Reconnaissance units want to look along roads, tracks and tree lines without sending a crew. They need an unmanned armoured 4x4 scout: an unarmed, car-sized vehicle that drives under remote command, watches by day and night, and sends pictures back. Its closed body must keep off weather, branches and light splinters; no ballistic class is asked.

People work near it. It must stop by radio or by a button on the outside, even if one contact sticks, and it must brake itself if power fails. Batteries and electronics must come out without a hoist.

Units order a few at a time. The maker is a special-vehicle firm with plate, welding, machining, paint and assembly shops. Its suppliers cover vehicle drivelines, castings, forgings, springs, plastics, rubber, optics, electronics and heat treatment.

| Need | Target or limit |
|---|---|
| Volume; works cost | 30 a year; €250,000 each |
| Space on the trailer, antennas up | 5.3 x 2.2 x 2.7 m |
| Kerb mass; payload | at most 2,700 kg; 300 kg |
| Electrical supply | 28 V |
| Road speed, laden | 110 km/h |
| Braking, laden, dry road | 6 m/s² |
| Slope, laden | climb 60%; hold 30% without power |
| Clearance under the axles | 230 mm |
| Turning circle between kerbs | 15 m |
| Self-recovery pull | 30 kN |
| Patrol; watch with drive shut down | 8 h; 1 h |
| Main sensors | at least 1.8 m up; endless turning; 40° up and down; 80°/s |
| Air temperature | -30 to +40 °C |
| Buyer's radios | two 1U units to IEC 60297, 50 ohm TNC antennas |
| Lifting | four plumb slings from a spreader |

**Design reasoning**

**What the numbers ask for**

I budget 2,400 kg empty, so 2,700 kg laden. A 60% slope is 31°, and the pull along it is 2,700 × 9.81 × 0.514 = 13.6 kN. On 804 mm tyres that is 5.5 kN m over four wheels. Holding on 30% takes 3.1 kN m.

Battery drive is tempting because it is quiet. At a mean of 18 kW, eight hours take 144 kWh, or about 900 kg of cells. Without the 420 kg power pack and 60 kg of fuel, the vehicle would still weigh 2,820 kg. I take a 120 kW, 400 N m turbo diesel with a six-speed automatic and a two-speed transfer case. First gear in low range gives 400 × 3.5 × 2.5 × 4.1 = 14 kN m at the wheels.

**A bought running gear under a plate shell**

Independent suspension would ride better, but needs our own uprights, arms and jointed shafts on every corner. At 30 a year the cost aim decides for bought rigid axles. They also keep their clearance when the springs compress. The lowest points between the wheels are the lower links' eyes: 402 − 112 − 27 = 263 mm.

The hull could carry the axles itself. I prefer a frame, because running gear and hull can then be built side by side, and eight rubber mounts keep frame twist out of the hard plates. The rails are 60 x 120 x 4 mm S355 box section. With 2,250 kg of sprung mass spread evenly between the axles, each rail sees 11 kN × 2.9 m / 8 = 4 kN m, about 95 MPa, or 285 MPa in a 3 g bump. Welded crush tubes let bolts clamp through the hollow rails.

Each axle has two lower links, one upper link and a Panhard rod. They are sawn from 32 mm tube with an 18 mm bore and tapped for rod ends. In a hard stop the front upper link carries about 19 kN, or 39 MPa where the tube is tapped. A lower link puts 17 kN on a pair of 210 mm hangers. Laser-cut from 8 mm plate and widening to 180 mm at the root, they reach 53 MPa.

The springs stand 130 mm compressed at 42 N/mm: 5.5 kN each, 22 kN in all, which is the laden sprung weight. Travel is 100 mm each way.

**Steering and braking without a driver**

A 1.5 kW motor through 625:1 gives 5.7 × 625 × 0.6 = 2,100 N m, against an estimated 1,250 to turn the wheels on the spot. At its 3,000 N m peak, the 210 mm pitman arm puts 14.3 kN into the drag link, which would buckle at about 107 kN. The harder point is the M16 bolt. It stands out of the arm on one side, with the force 18 mm away: 640 MPa. So it is grade 10.9, with a plain shank in a reamed hole. The arm is 42CrMo4, quenched and tempered. The front Panhard rod lies beside the drag link at the same slope, so bumps hardly steer.

An electric cylinder pushes a tandem master cylinder with up to 4.5 kN, which is 8.9 MPa. With pad friction of 0.4 the four discs give about 9.2 kN m, or 8.5 m/s² laden. A spring pulls the rear calipers' parking levers, and a motor winds it back through a magnetic clutch. Loss of power therefore applies the brake. Two relays with their contacts in series feed the run signals, so one stuck contact can't keep the vehicle running. Steering stays powered during a stop.

**The hull**

Pressed panels would need tools that 30 vehicles a year can't repay. Flat facets, laser-cut and folded, need none. The outer plates are 4 mm wear steel of 450 HB, bent at a 12 mm inner radius. Going to 6 mm over roughly 16 m² adds 250 kg and leaves only 50 kg below the mass limit. Floor, bulkheads and wheel houses are 3 mm S355.

The engine sits in front, the electronics between two bulkheads, the tank behind. A closed nose protects the radiator, so its air enters from below through 0.38 m². The fan draws 2 m³/s; at a 45 K rise that carries off about 100 kW.

Two side doors open onto batteries and rack. The rack takes the radios, the driving computer and a network switch. The tank lifts out through a 700 x 540 mm rear hatch. The door hinges are investment-cast in 42CrMo4. Vent boxes and board covers are printed in PA12, since no mould pays at 30 or 60 a year.

Lifting eyes stand 170 and 2,760 mm behind the front axle, almost evenly about the middle of the wheelbase, so the load hangs centrally between the four slings if both axles carry alike; weighing them must show it.

**The sensor head**

A telescopic mast would see further, but 1.8 m doesn't call for one. A fixed pedestal on a roof plinth puts the tilt axis at 2,000 mm. Gearing would allow smaller motors, but 0.1° of backlash is 1.7 m at a kilometre. I drive both axes directly.

The turning part is about 60 kg at a 0.16 m radius of gyration, 1.5 kg m². The pan motor's 36 N m peak brings it to 100°/s in about 0.1 s. Pan runs on one crossed-roller bearing, and a slip ring allows endless turning. The tilt motor's 5 N m holds a 30 kg housing up to 17 mm out of balance; a steel plate trims it.

Milling the housing from solid would start with a 68 kg block, so it is investment-cast in A356 with 6 mm walls, and only its ends, windows and holes are machined. The two yoke arms are one milled part: the same seat takes the motor on one side and the brake on the other. The tilt bearing seats are 0.04 mm over size. Aluminium closes on the steel ring by 0.037 mm between +20 and -30 °C, so at this size the ring isn't pinched. The F7 fit also allows 0.03 mm, which would pinch it, so the seats need a lower limit of 0.04 mm. One bearing is fixed and the other slides on a wave spring.

**Cables, assembly and service**

Two pairs of 12 V, 95 Ah batteries separate starting and winching from the electronics. A small lithium titanate battery behind the power unit is kept in reserve for steering and braking. Power runs along the left and most signals along the right, through grommets in the bulkheads. Brake hoses and sensor leads hang in free loops to the axles.

The frame is welded and painted, then takes axles, steering, power pack and winch. The hull comes down over them. Equipment goes in through the openings, then the outside fittings, bumper, guards, head and wheels. The price of this order is that an engine change means lifting the hull.

**Check against the brief**

- Volume and cost: not costed. Bought axles, folded facets, the cast housing, the shared arm and printed covers serve the aim.
- Trailer space: met, at 4.77 x 1.94 x 2.37 m over bumper, lamps and whips.
- Mass: met on the budget, 2,400 kg; to be weighed. The 300 kg payload is spread over the floor, which rests on rubber pads on the rails; to be tested.
- Supply: met, 28 V, with a converter for the 12 V units.
- Speed: to be tested. Gearing gives 125 km/h, but roll and understeer need a road trial first.
- Braking: 8.5 m/s² calculated; to be tested.
- Climbing: met on torque, 14 against 5.5 kN m. With an axle's differential locked, one gripping wheel could overload its shaft, so the controller then limits the wheels to 3.5 kN m in all. The full climb is driven with the axle locks open, but with the centre lock left closed from the last halt; otherwise the front tyres, with a third of the load, would need a grip of about 0.9.
- Holding: to be tested. The calipers should give 3.6 against 3.1 kN m, but they brake only the rear wheels. Nose-down, with the centre of mass about 0.8 m up, the rear tyres alone would need a grip of about 0.7. The centre differential therefore locks by a spring whenever the parking brake comes on, so that the front tyres hold too. The vehicle may creep a little until the lock's teeth meet.
- Clearance: met on paper, but narrowly. The 263 mm lose an estimated 20 to 30 mm as the tyres flatten under load, which leaves 233 to 243 against 230 mm. The laden tyre radius is to be measured on the first vehicle; if it is too small, the lower links' eyes must move up on the axles.
- Turning: met, 12.9 to 13.6 m from the wheel angles of 33° and 28°. I allow no more lock, because with an axle fully crossed the tyres pass the spring seats by only an estimated 11 mm.
- Recovery: met on paper. On a full drum the rope pulls at a 63 mm radius, so 30 kN takes 30 × 0.063 = 1.9 kN m. A 200:1 reducer would give 1.5 kN m, or 24 kN; 265:1 gives 1.98 kN m, or 31 kN. On the bare drum, at 37 mm, the 2.38 kN m peak pulls 64 kN. Half of this, 237 mm from a rail, bends the cradle with 7.6 kN m, or 97 MPa, and the tilting of the winch adds about 60 MPa. A proof pull is to be tested.
- Patrol: to be tested. The tank holds about 74 litres, and I expect to use 43.
- Watch: met on paper. About 600 W for an hour takes a quarter of 2.3 kWh, or about half of what the cold leaves at -30 °C.
- Sensors: met. The centre of the lowest camera window is still at 1.84 m when tilted fully down, or about 1.81 m on flattened tyres; tilt is 45° each way, speed 100°/s. The whips cross part of the rear view.
- Temperature: to be tested, above all cooling at +40 °C.
- Radios: met, with 1U slots and TNC whips.
- Lifting: four eyes, 5.9 kN each at kerb mass. A stiff hull can hang from only two, so each is rated for half of 2,700 kg, 13.2 kN. At that load a loop of 20 mm rod would see about 250 MPa at its crown, and yield in a proof load of twice as much; 24 mm rod sees 150 MPa. The running gear then hangs from the hull's eight mounts, so this needs a proof load; to be tested.
- Weather, branches and splinters: to be tested.
- Stops: to be tested on every path. The relay circuit covers one stuck contact. On the main batteries alone, a full power failure would leave only the parking brake and no steering. Steering, service brake and their controls therefore have a 10 Ah reserve battery on its own fused feed, which the isolator also cuts. One stop from 110 km/h takes at most 190 A for 8 s, or 0.42 Ah; whether the battery gives this current at -30 °C is to be tested. In every stop two delayed relays in series hold the parking brake off for 8 s, or its spring would lock the rear tyres at speed. That is long enough down to 3.8 m/s²; on a slippery road the spring still comes on before standstill, and can lock the rear tyres. This stays open: the stop board must time the spring by wheel speed, and the reserve battery must last as long. Without reserve power it comes on at once. It also does so if brake pressure is missing half a second after the stop began, or later; the cylinder's full stroke takes 35 / 140 = 0.25 s.
- Access: met in the hull, by the side doors; the heaviest single unit is a 26 kg battery. Missed in the head: to reach its cameras, two people must first lift off its tilt unit of roughly 40 kg; to be tested. That load could be dropped from 2 m up, so the housing needs a sealed rear lid, with the cameras' screws turned to face it and the boss behind the zoom camera cut short, so that each camera comes out singly. The housing's shape has to be worked out for this: its rear wall is flat only up to 92 mm above the tilt axis, but the zoom camera reaches 126 mm, so the upper corner must be squared and still leave a rim for the seal.

Clearances are tight with an axle fully crossed: 5 mm from spring seat to tower and 10 mm from tyre to hull, both estimates to check on the first vehicle.

Open points, not yet in the model below:

- These hold up its release: the camera lid, the parking spring's timing by wheel speed, and the lower limit of the tilt bearing seats.

design.py (build123d, millimetres) builds the pieces and their assembly, and ends with product, the parts list, where each made piece names the folder of its shop programs. Its other words: bodies: what moves as one, the first standing still; joins: how the copies of a body hold; joints: a tree, each at 0 in the pose drawn; stops: copies that meet at the end of a range; loops: pins that close a linkage; couples: gears, screws, belts and cables; rolls: how it runs on the floor; springs: their two ends; cables: drawn only; order: each copy with the way it comes from, and how far; show: about six seconds of the product at work; along: threaded on before the wire is fixed; yearly: how many are made in a year; spec: the ratings, loads, sizes and flows of such a product; drives: what moves each axis; tools: tool points with their payload. Part 1 of 7:

FILE: design.py
"""Unmanned armoured 4x4 scout. x is to the vehicle's left, y rearward, z up; the origin is on the ground under the front axle."""
import math
from functools import cache, wraps

from build123d import *


# ======================================== Sizes ========================================
TRACK, WHEELBASE = 1650, 2900
TYRE_D, TYRE_W = 804, 265
AXLE_Z = TYRE_D / 2
AXLES_Y = (0, WHEELBASE)
MID_Y = WHEELBASE / 2
SIDES = (1, -1)  # left, right
PITCH = {3: 0.5, 4: 0.7, 5: 0.8, 6: 1, 8: 1.25, 10: 1.5, 12: 1.75, 14: 2, 16: 2}  # ISO 261, coarse
CLEAR = {3: 3.4, 4: 4.5, 5: 5.5, 6: 6.6, 8: 9, 10: 11, 12: 13.5, 14: 15.5, 16: 17.5}  # ISO 273, medium
HEXAGON = {6: (10, 4), 8: (13, 5.3), 10: (16, 6.4), 12: (18, 7.5), 14: (21, 8.8), 16: (24, 10), 20: (30, 10)}  # across flats, head
CAP_HEAD = {3: (5.5, 2.5), 4: (7, 3), 5: (8.5, 4), 6: (10, 5), 8: (13, 6), 10: (16, 8), 12: (18, 10)}  # across, key
BUTTON_HEAD = {4: (7.6, 2.2, 2.5), 5: (9.5, 2.75, 3), 6: (10.5, 3.3, 4), 8: (14, 4.4, 5), 10: (17.5, 5.5, 6)}  # across, high, key
LOCK_NUT = {6: (5.2, 7), 8: (6.8, 9.2), 10: (8.4, 11.4), 12: (10.8, 14.4), 14: (12.8, 17), 16: (14.8, 19.6)}  # hexagon, overall
RIVET_NUT = {5: (7, 7.5), 6: (9, 9), 8: (11, 10.5), 10: (13, 12.5)}  # hole, and length behind the wall once it is set
ROOT_GAP = 0.005  # plates meet corner to corner, and the bead fills the open vee

HARD_PLATE, STEEL, ALU, ALU_SHEET = "wear steel 450 HB", "structural steel S355", "aluminium 6061-T6", "aluminium 5052-H32"
GREEN, PALE, HEAD_GREY, BLACK = "#80857a paint", "#a4ab9d paint", "#7c817d paint", "#242424 paint"

# ---- Frame
RAIL_X, RAIL_W, RAIL_H, RAIL_WALL = 400, 60, 120, 4
RAIL_Y, RAIL_TOP = (-950, 3590), 680
RAIL_BOTTOM, RAIL_IN, RAIL_OUT = RAIL_TOP - RAIL_H, RAIL_X - RAIL_W / 2, RAIL_X + RAIL_W / 2
CROSS = 60  # square section of crossmembers and outriggers
CROSS_Y = (-330, 1750, 2450, 3400)
OUTRIGGER_L, OUTRIGGER_X = 120, 300
PAD_D, PAD_T, MOUNT_H = 60, 14, 14  # tapped pad, and each of the two cushions of the mount on it
MOUNT_HOLE, MOUNT_GRIP, MOUNT_SLEEVE, MOUNT_CAP = 32, 11, 18, 3  # hole and thickness of what is carried; the sleeve and its cap
MOUNT_TOP = RAIL_TOP + PAD_T + MOUNT_H
MOUNT_FROM_AXLE = 645  # at the foot of a wheel house, where the floor is stiff
HULL_MOUNT_Y = tuple(y + s * MOUNT_FROM_AXLE for y in AXLES_Y for s in (-1, 1))
FLOOR_PAD_Y = (1910, 2210)
POWER_MOUNT_Y = (330, 1180)  # engine, gearbox
LUG_T = 8  # hangers and towers
CRUSH_TUBE = (15, 24)
EARTH_BOSS, EARTH_Z, EARTH_Y, CABLE_LUG_T = (32, 20), 630, {"battery": 1950, "engine": 210, "winch": -685}, 4

# ---- Suspension and steering; the links' points are given from the middle of the front axle
TRAVEL, LOCK, OUTER_LOCK = 100, 33, 28  # the outer wheel's angle when the inner one is at full lock
BALL_D, BALL_W, EYE_D, EYE_W, EYE_BOLT = 36, 36, 54, 18, 16  # spherical rod ends
SHANK, SHANK_PITCH, SHANK_L, LINK_BACK = 20, 1.5, 85, 52  # a link's tube begins LINK_BACK from the ball's centre
LINK_D, LINK_BORE = 32, 18
LONG_DROP, SHORT_DROP, PANHARD_DROP = 210, 80, 120  # from a hanger's root to its hole; the lower links lie nearly level, so that roll hardly steers the axles
LOWER_LINK = ((RAIL_X, 60, -112), (RAIL_X, 900, RAIL_BOTTOM - LONG_DROP - AXLE_Z))
UPPER_LINK = ((-OUTRIGGER_X, 0, 108), (-OUTRIGGER_X, 780, RAIL_TOP - CROSS - SHORT_DROP - AXLE_Z))
PANHARD = ((-300, -170, 103), (RAIL_X, -170, RAIL_BOTTOM - SHORT_DROP - AXLE_Z))
FRONT_PANHARD = ((-450, -102, 4), (RAIL_X, -185, RAIL_BOTTOM - PANHARD_DROP - AXLE_Z))  # beside the drag link, at its height and slope, so that bumps don't steer
DAMPER_X, DAMPER_Z = 535, (480, 960)  # lower and upper eye
SPRING_D, SPRING_WIRE, SPRING_TURNS, SPRING_Z = 110, 14, 7, (45, 425)  # mean diameter; seats above the lower eye
BUMP_PAD_Z, BUMP_H = 48, 20
JOUNCE_Z, JOUNCE_H, PISTON_SPARE = 42, 80, 8  # the bumper on each damper's rod takes the last 38 of the bump, and the piston keeps clear of its bore's end
ROLL_BAR_Y, ROLL_BAR_DROP, ROLL_BAR_D, ROLL_BAR_END = -390, 20, 23, 30  # its axis lies ROLL_BAR_DROP under the rails; journals and splines are ROLL_BAR_END across
ROLL_LINK_AT, ROLL_LINK_L, ROLL_BALL_D, ROLL_STUD_OFF, ROLL_ARM_T = (512, -105, 66), 100, 28, 20, 18  # a link's lower ball, on the axle
KINGPIN_X, KINGPIN_D, KINGPIN_LUGS = TRACK / 2 - 120, 24, (68, 94, 118)
CASTER, KINGPIN_LEAN = 4, 10  # 28 of trail and 49 of scrub radius
TIE_ARM, TIE_Z = 200, -34  # the arms aim at the middle of the rear axle
TIE_IN = round(TIE_ARM * KINGPIN_X / WHEELBASE)
DRAG_BALL = (50, -190, 0)  # from the right kingpin
ARM_ROOT_R = 26  # of the steering arms, where they grow out of a knuckle
PITMAN_AT, PITMAN_L, PITMAN_T, PITMAN_HEX, WASHER_T = (290, -470, 458), 210, 20, 50, 5

# ---- Axles and wheel ends; along a wheel's axis, sizes run outward from the kingpin
AXLE_TUBE, SHAFT_D, SHAFT_TEETH = 80, 36, 34  # induction-hardened shafts with splines DIN 5480 36 x 1: 465 MPa at 3.5 kN m
DIFF_X, DIFF_R, PINION_Z, PINION_FLANGE_Y, FINAL_DRIVE = 270, 132, 43, 265, 4.1
CARRIER = (52, 70)  # plate that takes the hub unit and the caliper
SPINDLE_PCD, SPINDLE_PILOT, CALIPER_AT = 112, (70, 6), (122, 30)
RAMP_AT, PARK_LEVER, PARK_LEVER_T, ABUTMENT_X = (162, 0, -12), 60, 8, 210  # the rear calipers' parking lever, and the abutment of its cable
HUB_BEARINGS, HUB_FLANGE, HUB_END = (100, 156), (120, 134), 195
SPLINE_Z, FLANGE_END = (HUB_END - 4, HUB_END + 26), HUB_END + 34
DISC_D, DISC_Z, HAT_T = 320, (88, 114), 7
WHEEL_FACE, WHEEL_T, WHEEL_PCD, DRIVE_PCD = HUB_FLANGE[1] + HAT_T, 10, 139.7, 92
RIM_SEAT, RIM_W, BEAD_GRIP = 216, 203, 4.5  # 17 x 8 J; the bead is stretched onto its seat
YOKE_L, SHAFT_PCD = 60, 82  # flange to cross; bolt circle
TRANSFER_Z, TRANSFER_HALF = 500, 140

# ---- Engine and transmission
CRANK_Z, ENGINE_Y, GEARBOX_END = 690, (150, 830), 1350
GEAR_RATIO, RANGE_RATIO = 1, 1  # 3400 rpm give 125 km/h; first gear (3.5) and low range (2.5) give 14 kN m on the wheels. Only direct gear and high range move
BELL_PCD, TRANSFER_PCD = 350, 190
FOOT_RIB = (30, 62)  # width and height of the rib on each foot

# ---- Hull. Its points lie on the inner face of the left side's plates; the left side and the tail
ARMOUR, ARMOUR_R, LINER, LINER_R = 4, 12, 3, 4  # plate thicknesses and their inner bend radii
EDGE_BREAK = 0.4  # plates too large to tumble have their cut edges broken with a hand grinder; the break is not drawn
SILL_FOOT, SILL_TOP, CREASE, DECK_EDGE, ROOF_EDGE = (800, 402), (881, 500), (941, 1016), (822, 1336), (660, 1524)  # cross-section: x, z
SHOULDER_Z, DECK_Z, ROOF_Z, FLOOR_Z = 1374, DECK_EDGE[1], ROOF_EDGE[1], MOUNT_TOP
FLOOR_TOP = FLOOR_Z + LINER
NOSE_FOOT, NOSE_TOP, CHIN, BEAK = (696, -937, 881), (466, -428, DECK_Z), (684, -940, FLOOR_Z), (0, -1069, 820)
CREASE_Y, DECK_Y, JAW_Z, BROW_Z = -255, 62, 926, 1185  # corners of the cheek
ROOF_FRONT, SLOPE_FOOT, CORNER_Y = (628, 921), (698, 470), 670
ROOF_END, REAR_DECK, TAIL_Y, TAIL_Z = 2455, ((2562, 1288), (3428, 1214)), 3620, 540
FRONT_ARCH = ((620, SILL_TOP[1]), (535, 757), (235, 950), (-165, 950))  # y, z
ARCH_FRONT = (814, (-540, 755), -575)  # where the arch runs on into the cheek
REAR_ARCH = ((3465, TAIL_Z), (3390, 757), (3095, 945), (2720, 945), (2380, 757), (2195, SILL_TOP[1]))
SILL_Y = (670, 2200)
DOOR_Y, DOOR_Z, DOOR_HALF, DOOR_GAP, DOOR_LIP = 1535, (760, 1262), (515, 585, 460), 3, 25  # half lengths at bottom, crease and top
LIP_DEPTH, DOOR_SEAL = LINER + 0.2, (10, 4.5)  # the lip stands off by the paint on it and on the door; width and height of its seal
HINGE_SPAN, HINGE_Z, HINGE_OFF, DOOR_SWING, HINGE_PIN = 670, 1286, 24, 95, 12
STRUT_Y, STRUT_Z, STRUT_FOOT_X, STRUT_OFF = 1930, 1105, 835, 34  # gas spring
LATCH_AT = (1400, 815)
HOUSE_X, HOUSE_Z, HOUSE_TOP, HOUSE_FOOT = 353, 1005, 240, 600  # wheel houses
BULKHEAD_Y, RIB_Y, RIB_DEPTH, RIB_T = (900, 2430), (1130, 1340, 1560, 1940), 50, 6
TUNNEL, TUNNEL_END = ((345, FLOOR_TOP), (345, 830), (250, 905)), 1640
BONNET_INSET, BONNET_END, DOME_Y = 22, 430, -80
SPONGE_T, NOSE_SPONGE_T, GASKET_T = 5, 6, 3.5  # closed-cell EPDM sponge: free, free under the nose plate's slanted edge, and squeezed
BAFFLE_Y, BACKING_T, DRAIN_D, DRAIN_X, DRAIN_Y = -374, 10, 12, 850, (940, 2270)
HATCH_Y, HATCH_SIZE = 3080, (700, 540)  # over the tank
HEAD_Y, PLINTH, PLINTH_Z, SEAT_Z = 1750, (380, 160), 1616, 1650  # half widths of the plinth's foot and top
VENT_Y, VENT_Z, VENT_FRAME, VENT_HOLE = 2240, 1449, (390, 176), (320, 124)
VENT_BOX, FILTER_T = (316, 120, 37), 15
FILLER_AT, FILLER_D = (2320, 1118), 200
EYE_AT, EYE_BASE_T, LOOP_ROD, LOOP_W, LOOP_H = ((170, 1112), (2760, 1112)), 10, 24, 104, 110  # four plumb slings from a spreader; two eyes can carry it all, 13.2 kN each
MARKER_AT, CORNER_LAMP_AT, TIE_AT = ((572, 1294), (2485, 1318), (3300, 1190)), (3490, 1058), (1130, 1490)
LAMP_X, LAMP_Z, LAMP_D, SLEEVE_D, SLEEVE_L = (607, 430), 793, 110, 127, 44
NOSE_PLATE = ((592, 16), (652, 98), (580, 408), (452, 615))  # across, and up the glacis from its foot
NOSE_HIGH, NOSE_BEVEL, BOSS_D, NOSE_STUDS = 18, 10, 24, (478, 83)
HOOK_X, HOOK_REACH = (90, 400), 22  # the plate's top hooks under the glacis
NOSE_HOLE = ((560, 125), (590, 160), (530, 400), (440, 535))
HOOD_FOOT, HOOD_TOP, HOOD_NOSE, HOOD_SCREWS = (200, 160), (336, 480), (252, 1148), ((357, 505), (198, 133))
PORT_X, PORT_Z, PORT_D, PORT_GLASS, PORT_OUT, PORT_IN, PORT_PCD = 120, 1097, 78, 56, 20, 14, 57
BEZEL, CAMERA_PILOTS = (62, 42, 2), (30, 26)  # the plate round the small middle lens; the cameras' seats in their bar
LIDAR_Y, LIDAR_SIZE, POST_Y = 735, (190, 130, 86), 770
VISOR, VISOR_Y = ((85, 1641), (140, 1603), (158, 1562)), (725, 930, 1060)
SIDE_CAMERA_AT = (735, 745)
WHITE_WHIP, DARK_WHIPS = (-795, 3235, 1297), ((-550, 2610, 1480), (-135, 2610, 1524))  # tops of their posts
WHIP_L, POST_D, POST_BORE, WHIP_SPIGOT = (965, 850), 42, 26, 24

# ---- Bumper
BUMPER_CORNER, BUMPER_NOSE, BUMPER_TIP, RECESS = (748, -980), (172, -1098), (920, -580), (115, -1062)
BUMPER_TOP, BUMPER_EDGE, BUMPER_LOW, BUMPER_BEVEL = 696, 654, (555, 525), 44
WING_FOOT, FAIRLEAD_Z, FAIRLEAD, FAIRLEAD_BOLTS = 0.45, 550, (220, 88, 22), 180
BRACKET_BOLTS = ((-740, 590), (-740, 650), (-630, 620))

# ---- Sensor head; heights run up from its seat, and its inside
SEAT_D, SEAT_BORE, HEAD_PCD, HEAD_BOLT_Z = 296, 204, 270, 30
PEDESTAL_D, PEDESTAL_FLANGE, PEDESTAL_H, PEDESTAL_CAP_Z = 278, 296, 80, 102
PAN_BEARING, PAN_BEARING_Z, PAN_PCD, PAN_HOLES = (80, 165, 22), 58, (97, 148), 10  # crossed rollers RU124: bore, outside, width; inner and outer bolt circles; holes in each
PAN_STATOR, PAN_STATOR_Z, PAN_ROTOR_BORE, PAN_SEAL = (170, 119), (4, 40), 76, (130, 150, 10)
PAN_BRAKE_Z, PAN_COVER_Z, PAN_COVER_PCD, PAN_BORE = -26, -52, 186, 50
YOKE_Z, YOKE_HALF, YOKE_FLOOR, YOKE_PCD = (106, 160), (216, 115), 134, 108
TILT_Z, TILT_RANGE = 350, 45
ARM_X, ARM_COVER_T, ARM_EDGE_Z = (163, 203), 13, (225, 330)
ARM = ((115, YOKE_Z[1]), (115, 215), (80, 432), (56, 460))  # half depth, height
TILT_BEARING, TILT_SEAL, TILT_STATOR, TRUNNION = (50, 65, 7), (55, 68, 7), (130, 85), (90, 46, 30)  # 6810; trunnion's flange, motor seat, bore
TILT_SEAT_X, BOARD_POCKET_X, TILT_MOTOR_W, TILT_SEAT_D = 181, 171, 24, TILT_BEARING[1] + 0.04  # F7: it doesn't pinch the ring at -30 C
TILT_FLOAT, LEAD_IN = 1, 0.6  # room behind each outer ring: the left one is bonded, the right one slides on a wave spring
SHELL_HALF, SHELL_CHEEK, SHELL_WALL, SHELL_BEVEL = 128, 22, 6, 15
SHELL = ((-190, 140, 18), (-190, -88, 70), (-104, -160, 50), (92, -160, 30), (140, -108, 30), (140, 104, 30), (104, 140, 30))  # about the tilt axis: y, z, radius
SHELL_FRONT, BENCH_Y, BENCH_T, LENS_REACH = SHELL[0][0], -70, 10, 120
WINDOWS = {"thermal": (-40, 61, 124, 124, 62), "zoom": (80, 98, 76, 60, 10), "range": (69, -8, 72, 112, 36), "wide": (-55, -40, 58, 56, 8), "spot": (-4, -40, 20, 48, 10)}  # x, z, width, height, radius
CAP_TOP, CAP_EAVE, CAP_PEAK, CAP_SKIRT, CAP_T, CAP_SPAN = (95, 100, 214), (154, 152, 178), -200, 120, 2, 120
BALANCE = (200, 150, 16)  # trims the housing about the tilt axis
SERVO_SOCKETS = {"supply": (-44, 20), "supply on": (-44, 8), "motor": (0, 31), "brake": (-33, -32), "encoder": (-16, -33), "bus": (16, -33), "bus on": (30, -33)}
BOARD_T, SERVO_BOARD, SERVO_HOLES, SPACER_H = 1.6, (100, 76), (90, 66), 8

# ---- Equipment under the armour
WINCH_AT, WINCH_FEET, WINCH_DROP, CRADLE_T, CRADLE_L = (0, -865, 590), (254, 114.3), 85, 6, 184  # the usual 10 x 4.5 inch foot pattern
RADIATOR_Y, RADIATOR_Z, RADIATOR_MOUNT_Z, HEADER_H, BOBBIN_H, STAY_T = -330, (712, 1304), (760, 870, 1240), 44, 30, 5
FAN_D, SHROUD_DEPTH, HAND_HOLE_AT, HAND_HOLE, OUTLET_SLOT = 490, 45, (565, -785), (230, 190), (190, 60)
EXHAUST_D, EXHAUST_R, SILENCER_Y, SILENCER_Z = 60, 100, (1085, 1880), 510
BELLOWS_L, BELLOWS_LINER = 120, 100  # from the turbocharger to the down pipe's first bend; how far the pipe reaches into the bellows
BELLY, BELLY_Y, BELLY_T, SKID_Y, SKID_L = ((RAIL_OUT, 640), (RAIL_OUT, 470), (345, 385)), (1020, 1880), 4, (-670, 3340), 180
BATTERY, BATTERY_AT, PAN_T = (175, 353, 190), (565, 1245), 2  # size L5
RACK_Y, RACK, RACK_T, RACK_U, RACK_PANEL, RACK_HOLES = 1910, (500, 340, 254), 4, 44.45, 482.6, 465.1  # 19 inch rack, IEC 60297
RACK_OPENING, EAR_HOLE = 451, 6.35
TANK, TANK_FOOT = (600, 460, 270), 38
BOXES = {"power": ((560, 1660), (300, 280, 100), (6, 5)), "converter": ((-560, 1560), (240, 140, 70), (3, 2)), "controller": ((-560, 1800), (260, 200, 60), (5, 3)),
         "navigation": ((0, 2290), (130, 120, 90), (2, 1)), "reserve": ((600, 2070), (150, 260, 120), (1, 1))}  # place, size, rows of sockets
OUTLETS = {"power": ("right plus", "right minus", "CAN", "converter", "earth", "run", "stop board", "service brake", "modulator", "head", "left minus", "starter", "steering", "head bus", "fuel pump",
                     "fan", "winch", "winch control", "right vent", "isolator", "left plus", "lamps", "right marker", "left vent", "right tail", "left marker", "left tail", "reserve"),
           "converter": ("computer", "command", "video", "switch", "supply", "controller"), "navigation": ("bus", "antenna"), "reserve": ("power",),
           "controller": ("steering", "service brake", "modulator", "engine", "monitor", "selector", "supply", "transfer case", "front lock", "rear lock", "power", "navigation", "computer", "parking brake")}  # the sockets in turn; the rest are capped
BRAKE_AT, BRAKE_SPAN, BRAKE_Z, BRAKE_STROKE, BRACKET_T = (130, 1200), 130, 62, 35, 5
SELECTOR_AT, PARKING_AT, PULL_STROKE = (-150, 1180), (-285, 2220), 40
SELECTOR_SHAFT, SELECTOR_ABUTMENT, SELECTOR_BEND = (1244, 740), 52, 75  # y, z of the gearbox's selector shaft; its cable's abutment behind it; the push-pull cable's bend radius
RELAY_XY, RELAY_BOARD, RELAY_HOLES, RELAY_COVER = (-120, 1510), (90, 64), (80, 54), (110, 84, 76)
RUN_OUTPUTS = ("engine", "parking brake", "service brake", "power")
RELAY_SOCKETS = {"supply": (28, 25), **{name: (9 * k - 13.5, 25) for k, name in enumerate(RUN_OUTPUTS)}, "buttons": (-27, 25), "radio": (-27, -25), "centre lock": (0, -25), "monitor": (27, -25)}
WAY_X, WAY_Z, WAY_D, HOSE_WAY_X = 420, 1060, 90, -560  # in the bulkheads: power on the left, signals on the right
FLOOR_WAYS, FLOOR_WAY_D, SELECTOR_WAY = {"left": (470, 990), "right": (-470, 990), "parking": (-285, 2395), "fuel": (250, 2760), "earth": (463, 1950)}, 50, (-150, 1360)
HOSE_LOOP_Z = 780  # top of the free loop of each brake hose and wheel speed lead
DRIVE_WAY, MODULATOR_XY, MODULATOR = (30, 1595), (-15, 1060), (96, 130, 90)


# ======================================== Places ========================================
HOME, X, Y, Z = Location(), Vector(1, 0, 0), Vector(0, 1, 0), Vector(0, 0, 1)


def spot(origin, z=Z, x=None):
    """A place: its origin, the way that its z points, and its x."""
    return Location(Plane(Vector(origin), x_dir=x, z_dir=z))


def way(place, local=Z):
    return (place * Pos(Vector(local))).position - place.position


def each(bases, places):
    """Every one of places, on every one of bases."""
    return [base * place for base in (bases if isinstance(bases, list) else [bases]) for place in places]


def grid(dx, dy, z=0, nx=2, ny=2):
    return [Pos((i - (nx - 1) / 2) * dx, (j - (ny - 1) / 2) * dy, z) for i in range(nx) for j in range(ny)]


def ring(pcd, count, z=0, start=0):
    return [Rot(0, 0, start + 360 * k / count) * Pos(pcd / 2, 0, z) for k in range(count)]


def sunk(places, depth):
    return [place * Pos(0, 0, -depth) for place in places]


def facing(places, depth=0):
    """The same axes seen from the far side, depth further down."""
    return [place * Pos(0, 0, -depth) * Rot(180, 0, 0) for place in places]


def right(point):
    return Vector(-point.X, point.Y, point.Z)


def between(a, b, share):
    return Vector(a) + (Vector(b) - Vector(a)) * share


def both(points):
    """A symmetric outline from its left half."""
    return [*points, *(right(p) for p in reversed(points) if abs(p.X) > 1e-6)]


def through(a, b, c, out):
    normal = (Vector(b) - Vector(a)).cross(Vector(c) - Vector(a)).normalized()
    return Plane(Vector(a), z_dir=normal if normal.dot(Vector(out)) > 0 else -normal)


def along_y(a, b, out=X):
    """The plane through two points (x, z) of the hull's cross-section."""
    return through((a[0], 0, a[1]), (a[0], 1, a[1]), (b[0], 0, b[1]), out)


def along_x(a, b, out=Z):
    """The plane through two points (y, z) of the hull's side view."""
    return through((0, *a), (1, *a), (0, *b), out)


def meet(*planes, x=None, y=None, z=None):
    """The corner in which three planes meet; x, y and z stand for planes square to these axes."""
    rows = [(p.z_dir, p.z_dir.dot(p.origin)) for p in planes] + [(n, v) for n, v in ((X, x), (Y, y), (Z, z)) if v is not None]
    (a, p), (b, q), (c, r) = rows
    return (b.cross(c) * p + c.cross(a) * q + a.cross(b) * r) / a.dot(b.cross(c))


def seat(plane, lift, across=Y, **where):
    """A place on a plate that is lift thick: z out of it, x along across."""
    return spot(meet(plane.offset(lift), **where), plane.z_dir, across)


def pair(place):
    """A place on the left side, and its match on the right."""
    return [place, spot(right(place.position), right(way(place)), -right(way(place, X)))]


def turned_over(outline, thick, out):
    """The place of a flat plate's second copy, which is turned over for the right side."""
    plane = through(*outline[:3], out)
    return spot(right(plane.origin + plane.z_dir * thick), -right(plane.z_dir), right(plane.x_dir)) * plane.location.inverse()


# ======================================== Features ========================================
CUT = Mode.SUBTRACT
PIECES, HOLES = {}, []


def piece(name, entry):
    """Lists a piece. Its function keeps the drilled and tapped holes that it made."""
    PIECES[name] = entry

    def listed(function):
        @cache
        @wraps(function)
        def make():
            HOLES.clear()
            shape = function()
            make.holes = list(HOLES)
            threads = [{"male": h["kind"] == "stud", "d": h["d"], "pitch": h["pitch"], "from": list(h["at"]), "to": list(h["at"] + h["along"] * h["depth"])} for h in HOLES if h["pitch"]]
            if threads:
                entry["threads"] = threads
            return shape
        make.title, make.entry = name, entry
        return make
    return listed


def made(name, material, finish, **more):
    return piece(name, {"folder": name.lower().replace(" ", "_").replace("-", "_"), "material": material, "finish": finish, **more})


def bought(name, sold_as, finish, grams, material="steel", **more):
    return piece(name, {"bought": sold_as, "finish": finish, "material": material, "grams": grams, **more})


def slab(outline, depth, at=HOME, r=0, mode=Mode.ADD):
    """A sketched outline, extruded from a place along its z. A corner is (x, y), or (x, y, radius); r rounds all the others."""
    with BuildSketch(Plane(at)) as sketch:
        Polygon(*(p[:2] for p in outline), align=None)
        for x, y, radius, *_ in ((*p, r) for p in outline):
            if radius:
                fillet(sketch.vertices().sort_by_distance((x, y, 0))[0], radius)
    extrude(sketch.sketch, abs(depth), dir=way(at) * math.copysign(1, depth), mode=mode)


def block(xs, ys, zs, r=0, at=HOME, mode=Mode.ADD):
    """A box between two values of each axis; r rounds its upright edges."""
    slab([(xs[0], ys[0]), (xs[1], ys[0]), (xs[1], ys[1]), (xs[0], ys[1])], zs[1] - zs[0], at * Pos(0, 0, zs[0]), r, mode)


def turned(profile, at=HOME, mode=Mode.ADD):
    """A section (radius, z), revolved about the z of a place."""
    with BuildSketch(Plane(at * Plane.XZ.location)) as sketch:
        Polygon(*profile, align=None)
    revolve(sketch.sketch, Axis(at.position, way(at)), mode=mode)


def annulus(inner, outer, zs):
    turned([(inner / 2, zs[0]), (outer / 2, zs[0]), (outer / 2, zs[1]), (inner / 2, zs[1])])


def discs(d, zs, places=(HOME,), mode=Mode.ADD):
    """Cylinders between two values of z, one at each place."""
    with Locations(*sunk(places, -min(zs))):
        Cylinder(d / 2, abs(zs[1] - zs[0]), align=(Align.CENTER, Align.CENTER, Align.MIN), mode=mode)


def lead_in(d, place):
    """The chamfer at the mouth of a bore that runs down a place's z."""
    turned([(0, 0), (d / 2 + LEAD_IN, 0), (d / 2, -LEAD_IN), (0, -LEAD_IN)], place, CUT)


def lug(circles, depth, at=HOME, mode=Mode.ADD):
    """Two circles (x, y, radius) and the web between their tangents, extruded."""
    (ax, ay, ar), (bx, by, br) = circles
    heading, spread = math.atan2(by - ay, bx - ax), math.acos((ar - br) / math.hypot(bx - ax, by - ay))
    a0, b0, b1, a1 = [(x + r * math.cos(heading + s * spread), y + r * math.sin(heading + s * spread)) for s, x, y, r in ((-1, ax, ay, ar), (-1, bx, by, br), (1, bx, by, br), (1, ax, ay, ar))]
    with BuildSketch(Plane(at)) as sketch:
        with BuildLine():
            Line(a0, b0)
            ThreePointArc(b0, (bx + br * math.cos(heading), by + br * math.sin(heading)), b1)
            Line(b1, a1)
            ThreePointArc(a1, (ax - ar * math.cos(heading), ay - ar * math.sin(heading)), a0)
        make_face()
    extrude(sketch.sketch, abs(depth), dir=way(at) * math.copysign(1, depth), mode=mode)


def spline(d, zs, at=HOME, mode=Mode.ADD, teeth=10):
    """Splines, d over their tips; a hub's are cut 0.05 wider all round."""
    play = 0.05 if mode == CUT else 0
    radii = [(d / 2 + play - (0 if k % 4 < 2 else d / (teeth + 4)), math.radians(90 / teeth * k)) for k in range(4 * teeth)]
    slab([(r * math.cos(a), r * math.sin(a)) for r, a in radii], zs[1] - zs[0], at * Pos(0, 0, zs[0]), mode=mode)


def note(kind, d, places, depth, pitch=0, blind=False):
    HOLES.extend({"kind": kind, "d": d, "at": p.position, "along": -way(p), "depth": depth, "pitch": pitch, "blind": blind} for p in places)


def drilled(d, places, depth, kind="drill", blind=False):
    """Holes from each place down its z."""
    discs(d, (0, -depth), places, CUT)
    note(kind, d, places, depth, blind=blind)


def tapped(d, places, depth, blind=False, pitch=None):
    """Tapped holes; a blind one is drilled three pitches deeper."""
    pitch = pitch or PITCH[d]
    discs(d, (0, -depth), places, CUT)
    if blind:
        discs(round(d - pitch, 1), (0, -depth - 3 * pitch), places, CUT)
    note("tap", d, places, depth, pitch, blind)


def nut_holes(d, places, wall):
    """Cut holes for rivet nuts."""
    discs(RIVET_NUT[d][0], (0, -wall), places, CUT)


def studs(d, places, length, pitch=None):
    """Threaded shanks from each place down its z."""
    discs(d, (0, -length), places)
    note("stud", d, places, length, pitch or PITCH[d])


def folded(facets, thick, radius=0, out=Z, gap=ROOT_GAP, relief=0):
    """A plate of flat facets, which give its inner face; the first looks toward out.
    Each is bent up from the first facet that shares an edge with it. Bends stop a relief short of their ends."""
    area = lambda f: sum((a.cross(b) for a, b in zip(f, f[1:] + f[:1])), Vector()).normalized()
    edges = lambda f: [(tuple(round(v, 2) for v in a), tuple(round(v, 2) for v in b)) for a, b in zip(f, f[1:] + f[:1])]
    faces, owner, bends = [], {}, {}
    for facet in ([Vector(p) for p in f] for f in facets):
        parent = next((f for f in faces if set(edges(f)) & {*edges(facet), *edges(facet[::-1])}), [])
        wrong = set(edges(facet)) & set(edges(parent)) if parent else area(facet).dot(Vector(out)) < 0
        faces.append(facet[::-1] if wrong else facet)
        for edge in set(edges(faces[-1])) & set(edges(parent[::-1])):
            owner[edge], owner[edge[::-1]] = area(faces[-1]), area(parent)
    for face in faces:
        normal, lines = area(face), []
        for a, b, edge in zip(face, face[1:] + face[:1], edges(face)):
            run, angle, back = (b - a).normalized(), 0, gap
            if edge[::-1] in owner:
                angle = math.atan2(normal.cross(owner[edge[::-1]]).dot(run), normal.dot(owner[edge[::-1]]))
                back = (radius + thick * (angle < 0)) * math.tan(abs(angle) / 2)
            lines.append((a + normal.cross(run) * back, run, angle, edge))
        corners = []
        for (p, u, *_), (q, v, *_) in zip(lines[-1:] + lines, lines):
            sine = u.cross(v).dot(normal)
            corners.append(p + u * ((q - p).cross(v).dot(normal) / sine) if abs(sine) > 1e-6 else q)
        plane = Plane(face[0], z_dir=normal)
        slab([tuple(plane.to_local_coords(c))[:2] for c in corners], thick, plane.location)
        for a, b, (_, run, angle, edge) in zip(corners, corners[1:] + corners[:1], lines):
            if angle and edge[::-1] in bends:
                ends = [(p - a).dot(run) for p in bends[edge[::-1]]]
                start, end = max(0, min(ends)) + relief, min((b - a).length, max(ends)) - relief
                with BuildSketch(Plane(a + run * start, x_dir=run, z_dir=run.cross(normal))) as strip:
                    Rectangle(end - start, thick, align=Align.MIN)
                centre = a - normal * radius if angle > 0 else a + normal * (radius + thick)
                revolve(strip.sketch, Axis(centre, run if angle > 0 else -run), math.degrees(abs(angle)))
            bends[edge] = (a, b)


def channel(section, length, thick, radius, out=Z, at=HOME):
    """A strip bent to a section (x, z) of its inner face, and length long in y, centred on a place."""
    point = lambda p, y: (at * Pos(p[0], y, p[1])).position
    folded([[point(a, -length / 2), point(b, -length / 2), point(b, length / 2), point(a, length / 2)] for a, b in zip(section, section[1:])], thick, radius, way(at, out), gap=0)


# ======================================== Standard parts ========================================
def hexagon(flats, zs, mode=Mode.ADD):
    with BuildSketch(Plane.XY.offset(zs[0])) as sketch:
        RegularPolygon(flats / 2, 6, major_radius=False)
    extrude(sketch.sketch, zs[1] - zs[0], mode=mode)


@cache
def make_standard(name):
    """A screw, nut or dowel by its standard and size."""
    standard, size = name.split()
    d, length = ([float(v) for v in size.lstrip("M").split("x")] + [0])[:2]
    shank = [(0, -length), (d / 2 - min(0.6, 0.12 * d), -length), (d / 2, min(0.6, 0.12 * d) - length), (d / 2, 0)]
    with BuildPart() as part:
        if standard == "ISO4017":
            hexagon(HEXAGON[d][0], (0, HEXAGON[d][1]))
            turned([*shank, (0, 0)])
        elif standard == "ISO4762":
            across, key = CAP_HEAD[d]
            turned([*shank, (across / 2, 0), (across / 2, 0.9 * d), (across / 2 - 0.1 * d, d), (0, d)])
            hexagon(key, (0.45 * d, d), CUT)
        elif standard == "ISO7380":
            across, high, key = BUTTON_HEAD[d]
            turned([*shank, (across / 2, 0), (across / 2, 0.15 * high), (0.45 * across, 0.4 * high), (0.35 * across, 0.75 * high), (0.22 * across, high), (0, high)])
            hexagon(key, (0.4 * high, high), CUT)
        elif standard == "ISO7040":
            flats, (body, high) = HEXAGON[d][0], LOCK_NUT[d]
            hexagon(flats, (0, body))
            turned([(0, body), (0.47 * flats, body), (0.4 * flats, high), (0, high)])
            discs(d, (0, high), mode=CUT)
        elif standard == "ISO4035":
            hexagon(HEXAGON[d][0], (0, d / 2))
            discs(d, (0, d / 2), mode=CUT)
        elif standard == "ISO2338":
            turned([(0, 0), (0.4 * d, 0), (d / 2, 0.1 * d), (d / 2, length - 0.1 * d), (0.4 * d, length), (0, length)])
    return part.part


def shank_bolt(length):
    """M16 with 28 of thread, so that only the plain shank lies in the ball and the shear planes."""
    with BuildPart() as part:
        hexagon(27, (0, 10))
        discs(EYE_BOLT, (28 - length, 0))
        studs(EYE_BOLT, [Pos(0, 0, 28 - length)], 28)
    return part.part


@bought("Pivot bolt", "hexagon bolt EN 14399-4 M16 x 75, 10.9, with plain shank", "zinc steel", 165)
def make_pivot_bolt():
    return shank_bolt(75)


@bought("Steering bolt", "hexagon bolt EN 14399-4 M16 x 80, 10.9, with plain shank", "zinc steel", 173)
def make_steering_bolt():
    return shank_bolt(80)


def rivet_nut(d, wall):
    """As set in a wall whose face is z = 0; its small head sinks flush."""
    r, end = RIVET_NUT[d][0] / 2, -wall - RIVET_NUT[d][1]
    with BuildPart() as part:
        turned([(d / 2 + 0.1, 0), (r, 0), (r, -wall), (r + 1.3, -wall), (r + 1.3, -wall - 1.6), (r, -wall - 1.6), (r, end), (d / 2, end), (d / 2, -wall - 2), (d / 2 + 0.1, -wall - 2)])
        note("tap", d, [Pos(0, 0, -wall - 2)], -end - wall - 2, PITCH[d])
    return part.part


@bought("Rivet nut M5", "knurled rivet nut M5 with reduced head, for 3 to 4.5 mm", "zinc steel", 2, set=True)
def make_rivet_nut_m5():
    return rivet_nut(5, 4)


@bought("Short rivet nut M6", "knurled rivet nut M6 with reduced head, for 0.5 to 3 mm", "zinc steel", 3, set=True)
def make_short_rivet_nut_m6():
    return rivet_nut(6, 3)


@bought("Rivet nut M6", "knurled rivet nut M6 with reduced head, for 3 to 4.5 mm", "zinc steel", 4, set=True)
def make_rivet_nut_m6():
    return rivet_nut(6, 4)


@bought("Rivet nut M8", "knurled rivet nut M8 with reduced head, for 3 to 4.5 mm", "zinc steel", 6, set=True)
def make_rivet_nut_m8():
    return rivet_nut(8, 4)


@bought("Rivet nut M10", "knurled rivet nut M10 with reduced head, for 3 to 4.5 mm", "zinc steel", 9, set=True)
def make_rivet_nut_m10():
    return rivet_nut(10, 4)


# ======================================== Putting together ========================================
# Bolts of the frame, running gear and steering are grade 10.9. Every screw without a lock nut takes thread locker, which also seals its thread.
PLACES, BODIES, WHERE = {}, {"chassis": []}, {}
JOINS, JOINTS, LOOPS, COUPLES, STOPS, SPRINGS, DRIVES, CABLES = [], [], [], [], [], [], [], []
ORDER = []


def fit(make, places=HOME, body="chassis"):
    """Places copies of a piece on a body (or on one body each), and gives their names."""
    name, names = make if isinstance(make, str) else make.title, []
    places = places if isinstance(places, list) else [places]
    for k, place in enumerate(places):
        PLACES.setdefault(name, []).append(place)
        names.append(f"{name}-{len(PLACES[name])}")
        WHERE[names[-1]] = place
        BODIES.setdefault(body if isinstance(body, str) else body[k], []).append(names[-1])
    return names


def put(copies, come=Z, travel=200):
    """The step that brings these copies in together."""
    return [{"put": copies, "from": list(Vector(come).normalized()), "travel": travel}]


def singly(copies, come=Z, travel=200):
    """One step for each copy; come is in the copy's own axes."""
    return [step for c in copies for step in put([c], way(WHERE[c], come), travel)]


def route(copies, *points):
    """The step that brings copies in by straight moves through points, which are measured from their place outward."""
    moves = [Vector(b) - Vector(a) for a, b in zip([Vector(), *points], points)]
    return [{"put": copies, "path": [list(move) for move in moves if move.length > 0.01]}]


def group(name, steps, come=Z, travel=200):
    return [{"group": name, "steps": steps}, *put(["@" + name], come, travel)]


def screws(name, size, places, body="chassis", come=Z, finish="zinc steel", apart=False, via=()):
    """Places standard fasteners, and gives the steps that run them in: those of one direction together, unless apart; via leads on out of the hull."""
    PIECES[name] = {"bought": size, "finish": finish}
    steps = {}
    for copy in fit(name, places, body):
        steps.setdefault((tuple(round(v, 5) for v in way(WHERE[copy], come)), apart and copy), []).append(copy)
    clear = max(float(size.split("x")[1]) if "x" in size else 0, 15) + 10
    return [step for (heading, _), copies in steps.items() for step in (route(copies, *(Vector(heading) * clear + p for p in (Vector(), *via))) if via else put(copies, heading, clear))]


def join(how, copies, *onto):
    JOINS.extend([a, b, how] for a in copies for others in onto for b in others)


def dowels(name, size, places, into, body="chassis"):
    steps = screws(name, size, places, body, **STAINLESS)
    join("press", steps[0]["put"], into)
    return steps


def riveted(make, places, into):
    """Sets rivet nuts in a copy, and gives the steps: those of one direction together."""
    steps = {}
    for nut in fit(make, places):
        join("crimp", [nut], into)
        steps.setdefault(tuple(round(v, 5) for v in way(WHERE[nut])), []).append(nut)
    return [step for heading, nuts in steps.items() for step in put(nuts, heading, 25)]


def joint(name, kind, on, moves, at, axis, **more):
    JOINTS.append({"name": name, "type": kind, "on": on, "moves": moves, "at": list(Vector(at)), "axis": list(Vector(axis).normalized()), **more})


def loop(a, b, at, axis=None):
    LOOPS.append({"between": [a, b], "at": list(Vector(at)), **({"axis": list(Vector(axis).normalized())} if axis else {"type": "ball"})})


def couple(follows, drive, ratio, between):
    """Gearing inside a bought unit."""
    COUPLES.append({"follows": follows, "drive": drive, "ratio": ratio, "between": between, "unit": True})


# ======================================== Frame ========================================
RAIL_PLACES = [Pos(s * RAIL_X, 0, RAIL_TOP - RAIL_H / 2) for s in SIDES]
BUMP_STOPS = [spot((0, y, -RAIL_H / 2), -Z) for y in AXLES_Y]


def box_section(w, h, ends, at):
    block((-w / 2, w / 2), (-h / 2, h / 2), ends, 1.5 * RAIL_WALL, at)
    block((RAIL_WALL - w / 2, w / 2 - RAIL_WALL), (RAIL_WALL - h / 2, h / 2 - RAIL_WALL), ends, RAIL_WALL / 2, at, CUT)


def rail(side):
    """Box section 60 x 120 x 4 along y, drilled for what is bolted to it."""
    with BuildPart() as part:
        box_section(RAIL_H, RAIL_W, RAIL_Y, spot((0, 0, 0), Y, Z))
        drilled(RIVET_NUT[10][0], BUMP_STOPS, RAIL_WALL)
        own = lambda places: [p for p in each(RAIL_PLACES[side < 0].inverse(), places) if abs(p.position.X) < RAIL_W]
        drilled(RIVET_NUT[10][0], own(ROLL_BEARING_NUTS), RAIL_WALL)
        drilled(RIVET_NUT[8][0], own(RAIL_NUTS), RAIL_WALL)
        drilled(CRUSH_TUBE[1], own(CRUSH_PLACES), RAIL_W)
    return part.part


@made("Left rail", STEEL, BLACK)
def make_left_rail():
    return rail(1)


@made("Right rail", STEEL, BLACK)
def make_right_rail():
    return rail(-1)


@made("Crush tube", STEEL, BLACK)
def make_crush_tube():
    """It is put through both walls of a rail, welded at each end and dressed flush."""
    with BuildPart() as part:
        annulus(*CRUSH_TUBE, (-RAIL_W, 0))
    return part.part


EARTHS = {name: spot((RAIL_X + s * RAIL_W / 2, y, EARTH_Z), X * s, Z) for (name, y), s in zip(EARTH_Y.items(), (1, -1, -1))}  # x up


@made("Earth boss", "stainless steel 304", "stainless steel")
def make_earth_boss():
    """Welded to the rail and left bare of paint."""
    with BuildPart() as part:
        discs(EARTH_BOSS[0], (0, EARTH_BOSS[1]))
        tapped(10, [Pos(0, 0, EARTH_BOSS[1])], EARTH_BOSS[1])
    return part.part


LUG_MOUTH = spot((64, 0, 13), X)


@bought("Cable lug", "tinned tubular cable lug 120 mm2, M10", "zinc steel", 60, "copper")
def make_cable_lug():
    with BuildPart() as part:
        block((-14, 30), (-14, 14), (0, CABLE_LUG_T), 6)
        discs(24, (-38, 0), [LUG_MOUTH])
        discs(CLEAR[10], (0, CABLE_LUG_T), mode=CUT)
    return part.part


@made("Crossmember", STEEL, BLACK)
def make_crossmember():
    with BuildPart() as part:
        box_section(CROSS, CROSS, (-RAIL_IN, RAIL_IN), spot((0, 0, 0), X, Y))
    return part.part


@made("Outrigger", STEEL, BLACK)
def make_outrigger():
    with BuildPart() as part:
        box_section(CROSS, CROSS, (-OUTRIGGER_L / 2, OUTRIGGER_L / 2), spot((0, 0, 0), X, Y))
    return part.part


@made("Mount pad", STEEL, BLACK)
def make_mount_pad():
    with BuildPart() as part:
        discs(PAD_D, (0, PAD_T))
        tapped(12, [Pos(0, 0, PAD_T)], PAD_T)
    return part.part


# A mount is two cushions, one on each face of what it carries. The bolt clamps only the sleeve to the pad, and rubber lies all round the sleeve.
def cushion(high):
    r, bore = PAD_D / 2 - 1, MOUNT_SLEEVE / 2
    turned([(bore, 0), (r, 0), (r, 3), (r - 3, high / 2), (r, high - 3), (r, high), (bore, high)])


@bought("Rubber mount", "load cushion 58 x 14 with collar 32, natural rubber 45 Shore A", "black rubber", 45, "rubber NR")
def make_rubber_mount():
    with BuildPart() as part:
        cushion(MOUNT_H)
        annulus(MOUNT_SLEEVE, MOUNT_HOLE, (MOUNT_H, MOUNT_H + MOUNT_GRIP))
    return part.part


@bought("Rebound cushion", "rebound cushion 58 x 16, natural rubber 45 Shore A", "black rubber", 42, "rubber NR")
def make_rebound_cushion():
    """The sleeve's cap squeezes it by 2."""
    with BuildPart() as part:
        cushion(MOUNT_H + 2)
    return part.part


MOUNT_STACK = 2 * MOUNT_H + MOUNT_GRIP + MOUNT_CAP


@bought("Mount sleeve", "capped steel sleeve 18 x 39 for a two-piece rubber mount, M12", "zinc steel", 100)
def make_mount_sleeve():
    with BuildPart() as part:
        annulus(13, MOUNT_SLEEVE, (0, MOUNT_STACK))
        annulus(13, PAD_D, (MOUNT_STACK - MOUNT_CAP, MOUNT_STACK))
    return part.part


@made("Mount doubler", STEEL, GREEN)
def make_mount_doubler():
    """It lies on the floor, and its tongue, along x, on the slope of a wheel house."""
    slope = math.atan2(HOUSE_Z - FLOOR_TOP, HOUSE_FOOT - HOUSE_TOP)
    foot = MOUNT_FROM_AXLE - HOUSE_FOOT - LINER / math.sin(slope)
    with BuildPart() as part:
        channel([(-35, 0), (foot, 0), (foot + 60 * math.cos(slope), 60 * math.sin(slope))], 80, MOUNT_GRIP - LINER, 10)
        discs(MOUNT_HOLE, (0, MOUNT_GRIP), mode=CUT)
    return part.part


@bought("Floor pad", "rubber buffer strip 50 x 28 x 300", "black rubber", 500, "rubber")
def make_floor_pad():
    """It carries the floor under the payload."""
    with BuildPart() as part:
        block((-25, 25), FLOOR_PAD_Y, (RAIL_TOP, MOUNT_TOP))
    return part.part


def hanger(drop, root, ears=0):
    """A lug with its hole at the origin and its root edge drop above; ears straddle the box section."""
    with BuildPart() as part:
        with BuildSketch():
            Circle(24)
            Polygon((-24, 0), (24, 0), (root / 2, drop), (-root / 2, drop), align=None)
            if ears:
                with Locations((0, drop + ears / 2)):
                    Rectangle(root, ears)
                    Rectangle(CROSS + 1, ears, mode=CUT)
            Circle(EYE_BOLT / 2 + 0.25, mode=CUT)
        extrude(amount=LUG_T / 2, both=True)
    return part.part


@made("Long hanger", STEEL, BLACK)
def make_long_hanger():
    return hanger(LONG_DROP, 180)


@made("Short hanger", STEEL, BLACK)
def make_short_hanger():
    return hanger(SHORT_DROP, 100, 40)


@made("Panhard hanger", STEEL, BLACK)
def make_panhard_hanger():
    return hanger(PANHARD_DROP, 110, 80)


@made("Spring tower", STEEL, BLACK)
def make_spring_tower():
    """The damper's upper eye is at the origin; the plate sits on the rail's top and outer face."""
    inner, outer, top = RAIL_IN - DAMPER_X, RAIL_OUT - DAMPER_X, RAIL_TOP - DAMPER_Z[1]
    with BuildPart() as part:
        slab([(inner + 6, top), (outer, top), (outer, top - 100), (outer + 18, top - 100), (outer + 18, -40), (outer + 36, -24), (18, -24), (28, -12), (28, 18), (14, 36),
              (inner + 46, 36), (inner + 6, -20)], LUG_T, Pos(0, 0, -LUG_T / 2))
        discs(EYE_BOLT + 0.5, (-LUG_T, LUG_T), mode=CUT)
    return part.part


@bought("Bump stop", "rubber bump stop 50 x 20 with M10 stud", "black rubber", 90, "rubber")
def make_bump_stop():
    with BuildPart() as part:
        turned([(0, 0), (24, 0), (24, 4), (16, BUMP_H), (0, BUMP_H)])
        studs(10, [HOME], 20)
    return part.part


# ======================================== Links and dampers ========================================
ROD_END, COILOVER = "spherical rod end, bore 16, M20 x 1.5", "coil-over damper, stroke 200, spring 42 N/mm, 510 free"
ALONG_X = spot((0, 0, 0), X, Y)


def ball():
    """The inner ring of a spherical bearing, with its spacers; the bolt runs along z."""
    with BuildPart() as part:
        Sphere(BALL_D / 2)
        discs(23, (-BALL_W / 2, BALL_W / 2))
        discs(EYE_BOLT + 0.1, (-BALL_W, BALL_W), mode=CUT)
    return part.part


def eye(at):
    """The outer ring round a ball at a place."""
    discs(EYE_D, (-EYE_W / 2, EYE_W / 2), [at])
    with Locations(at):
        Sphere(BALL_D / 2 + 0.04, mode=CUT)


@bought("Rod end ball", ROD_END, "steel", 110)
def make_rod_end_ball():
    return ball()


@bought("Rod end", ROD_END, "zinc steel", 330)
def make_rod_end():
    """The shank runs along z, the ball's bore along x."""
    with BuildPart() as part:
        eye(ALONG_X)
        studs(SHANK, [Pos(0, 0, SHANK_L)], SHANK_L - EYE_D / 2 + 4, SHANK_PITCH)
    return part.part


def link(a, b):
    """A thick tube, tapped at both ends, for two balls at a and b; it begins at z = 0."""
    length = round((Vector(b) - Vector(a)).length - 2 * LINK_BACK)
    with BuildPart() as part:
        with BuildSketch():
            Circle(LINK_D / 2)
            Circle(LINK_BORE / 2, mode=CUT)
        extrude(amount=length)
        tapped(SHANK, [Pos(0, 0, length), Rot(180, 0, 0)], 40, True, SHANK_PITCH)
    return part.part


TIE_ROD = [(s * (KINGPIN_X - TIE_IN), TIE_ARM, TIE_Z) for s in SIDES]

DRAG_LINK = ((PITMAN_AT[0], PITMAN_AT[1] + PITMAN_L, PITMAN_AT[2] - BALL_W / 2 - AXLE_Z), (DRAG_BALL[0] - KINGPIN_X, *DRAG_BALL[1:]))


@made("Lower link", STEEL, BLACK)
def make_lower_link():
    return link(*LOWER_LINK)


@made("Upper link", STEEL, BLACK)
def make_upper_link():
    return link(*UPPER_LINK)


@made("Panhard rod", STEEL, BLACK)
def make_panhard_rod():
    return link(*PANHARD)


@made("Front Panhard rod", STEEL, BLACK)
def make_front_panhard_rod():
    return link(*FRONT_PANHARD)


@made("Tie rod", STEEL, BLACK)
def make_tie_rod():
    return link(*TIE_ROD)


@made("Drag link", STEEL, "#55524e paint")
def make_drag_link():
    return link(*DRAG_LINK)


def coil(d, wire, turns, length):
    with BuildPart() as part:
        with BuildLine() as path:
            Helix((length - wire) / turns, length - wire, d / 2, (0, 0, wire / 2))
        with BuildSketch(Plane(path.line @ 0, z_dir=path.line % 0)):
            Circle(wire / 2)
        sweep(is_frenet=True)
    return part.part


DAMPER_L = DAMPER_Z[1] - DAMPER_Z[0]
PISTON_Z = (300, 320)
EYE_AXIS = spot((0, 0, 0), Y, X)


@bought("Damper ball", COILOVER, "steel", 110)
def make_damper_ball():
    return ball()


@bought("Damper body", COILOVER, "#3a3a3a paint", 2600)
def make_damper_body():
    """The lower eye is at the origin. The piston meets the end of the bore at full droop."""
    low, high, seat_z = PISTON_Z[0] - TRAVEL, PISTON_Z[1] + TRAVEL + PISTON_SPARE, SPRING_Z[1]
    with BuildPart() as part:
        turned([(10.05, low - 16), (28, low - 16), (28, seat_z - 14), (46, seat_z - 14), (46, seat_z), (63, seat_z), (63, seat_z + 6), (20, seat_z + 16), (9, seat_z + 22),
                (9, DAMPER_L - 22), (0, DAMPER_L - 22), (0, high), (23.05, high), (23.05, low), (10.05, low)])
        eye(Pos(0, 0, DAMPER_L) * EYE_AXIS)
    return part.part


@bought("Damper rod", COILOVER, "chrome", 1500)
def make_damper_rod():
    seat_z = SPRING_Z[0]
    with BuildPart() as part:
        turned([(0, 22), (9, 22), (9, seat_z - 14), (63, seat_z - 6), (63, seat_z), (46, seat_z), (46, seat_z + 12), (40, seat_z + 12), (34, JOUNCE_Z), (10, JOUNCE_Z), (10, PISTON_Z[0]), (23, PISTON_Z[0]),
                (23, PISTON_Z[1]), (0, PISTON_Z[1])])
        eye(EYE_AXIS)
    return part.part


@bought("Jounce bumper", COILOVER, "black rubber", 200, "rubber NR")
def make_jounce_bumper():
    with BuildPart() as part:
        turned([(10, JOUNCE_Z), *((r, JOUNCE_Z + JOUNCE_H * k / 6) for k, r in enumerate((31, 33, 28, 32, 26, 30, 22))), (10, JOUNCE_Z + JOUNCE_H)])
    return part.part


@bought("Coil spring", COILOVER, "#2b2b2b paint", 2900, "spring steel")
def make_coil_spring():
    return coil(SPRING_D, SPRING_WIRE, SPRING_TURNS, SPRING_Z[1] - SPRING_Z[0])


# ======================================== Anti-roll bar ========================================
ROLL_BAR = "splined anti-roll bar 23 x 914, spring steel 54SiCr6, 1700 MPa, shot-peened, with two forged arms and two lined bearings"
ROLL_LINK = "anti-roll bar link with two ball joints 28, studs M14, 100 between centres"
ROLL_BAR_AT = Pos(0, ROLL_BAR_Y, RAIL_BOTTOM - ROLL_BAR_DROP)
ROLL_REACH = Vector(0, ROLL_LINK_AT[1], AXLE_Z + ROLL_LINK_AT[2] + ROLL_LINK_L) - ROLL_BAR_AT.position
ROLL_HUB_X, ROLL_HUB_W, ROLL_SPLINE_L, ROLL_TEETH, ROLL_FOOT_T = RAIL_OUT + 3, 30, 24, 28, 10
ROLL_HUBS = [spot((s * ROLL_HUB_X, 0, 0), X * s, ROLL_REACH) for s in SIDES]  # z outward, x along the arm
ROLL_BEARINGS = each(ROLL_BAR_AT, ring(2 * RAIL_X, 2))  # x outward
ROLL_BEARING_BOLTS = facing(grid(0, 72, ROLL_BAR_DROP, nx=1), ROLL_FOOT_T)
ROLL_BEARING_NUTS = sunk(each(ROLL_BEARINGS, ROLL_BEARING_BOLTS), ROLL_FOOT_T)


@bought("Anti-roll bar", ROLL_BAR, BLACK, 3200, "spring steel")
def make_anti_roll_bar():
    """It lies along x, and twists between its two journals."""
    half = [(0, ROLL_HUB_X), (ROLL_BAR_END / 2, ROLL_HUB_X), (ROLL_BAR_END / 2, RAIL_X), (ROLL_BAR_D / 2, RAIL_X - 20)]
    with BuildPart() as part:
        turned([*half, *((r, -x) for r, x in reversed(half))], ALONG_X)
        for hub in ROLL_HUBS:
            spline(ROLL_BAR_END - 0.2, (0, ROLL_SPLINE_L), hub, teeth=ROLL_TEETH)
        tapped(10, sunk(ROLL_HUBS, -ROLL_SPLINE_L), 17)
    return part.part


@bought("Anti-roll bearing", ROLL_BAR, BLACK, 470)
def make_anti_roll_bearing():
    """It hangs under a rail, and its outer face locates the arm's hub."""
    face = ROLL_HUB_X - RAIL_X - 0.3
    with BuildPart() as part:
        block((-16, 24), (-50, 50), (ROLL_BAR_DROP - ROLL_FOOT_T, ROLL_BAR_DROP), 6)
        slab(symmetric([(22, -22, 18), (22, ROLL_BAR_DROP)]), face, ALONG_X)
        discs(ROLL_BAR_END + 0.1, (-16, face), [ALONG_X], CUT)
        discs(CLEAR[10], (0, -ROLL_FOOT_T), ROLL_BEARING_BOLTS, CUT)
    return part.part


@bought("Anti-roll arm", ROLL_BAR, BLACK, 1900)
def make_anti_roll_arm():
    """It runs beside the rail where the tyre swings in, and cranks outward round the Panhard hanger."""
    reach, face = ROLL_REACH.length, ROLL_LINK_AT[0] - ROLL_STUD_OFF - ROLL_HUB_X
    outer = [(90, ROLL_SPLINE_L), (175, face), (reach + 20, face)]
    plan = [(-30, 0), (-30, ROLL_HUB_W), (24, ROLL_HUB_W), (40, ROLL_SPLINE_L), *outer, *((x, z - ROLL_ARM_T) for x, z in reversed(outer)), (40, ROLL_SPLINE_L - ROLL_ARM_T), (24, 0)]
    with BuildPart() as part:
        lug([(0, 0, 24), (reach, 0, 16)], face)
        slab(plan, 60, Pos(0, 30) * CROSSWISE, mode=Mode.INTERSECT)
        spline(ROLL_BAR_END - 0.2, (0, ROLL_SPLINE_L), mode=CUT, teeth=ROLL_TEETH)
        discs(CLEAR[10], (0, ROLL_HUB_W), mode=CUT)
        discs(14.1, (0, face), [Pos(reach, 0)], CUT)
    return part.part


@bought("Anti-roll link", ROLL_LINK, BLACK, 330)
def make_anti_roll_link():
    """The lower ball is at the origin, the link runs along x, and its sockets open toward -z."""
    sockets = [HOME, Pos(ROLL_LINK_L, 0)]
    with BuildPart() as part:
        discs(14, (0, ROLL_LINK_L), [Pos(0, 0, 3) * ALONG_X])
        discs(ROLL_BALL_D + 10, (-5, 17), sockets)
        with Locations(*sockets):
            Sphere(ROLL_BALL_D / 2 + 0.04, mode=CUT)
    return part.part


@bought("Anti-roll stud", ROLL_LINK, "zinc steel", 150)
def make_anti_roll_stud():
    with BuildPart() as part:
        Sphere(ROLL_BALL_D / 2)
        discs(15, (-ROLL_STUD_OFF, 0))
        discs(24, (-ROLL_STUD_OFF, 4 - ROLL_STUD_OFF))
        studs(14, [Pos(0, 0, -ROLL_STUD_OFF)], ROLL_ARM_T + 21)
    return part.part


# ======================================== Axles ========================================
FRONT_AXLE, REAR_AXLE = "driven steering axle with hypoid reducer 4.1:1 and electric differential lock 12 V 5 A", "driven rigid axle with hypoid reducer 4.1:1 and electric differential lock 12 V 5 A"
WHEEL_ENDS = [spot((s * KINGPIN_X, 0, 0), X * s, Y) for s in SIDES]  # z outward, x rearward
KINGPINS = [Rot(-CASTER, 0, 0) * Rot(0, -s * KINGPIN_LEAN, 0) for s in SIDES]  # their tops lean in and back
LOCK_COIL = spot((DIFF_X - 90, 120, 20), Y)
SPINDLE_BOLTS = facing(ring(SPINDLE_PCD, 6, CARRIER[0]))
CALIPER_BOLTS = facing([Pos(CALIPER_AT[0], s * CALIPER_AT[1], CARRIER[0]) for s in SIDES])
PINION = spot((DIFF_X, PINION_FLANGE_Y, PINION_Z), Y, X)
SHAFT_BOLTS = ring(SHAFT_PCD, 4, 0, 45)
CROSS_SPAN, CROSS_CAP, CROSS_PIN, CV_BALL = 38, 32, 16, 35
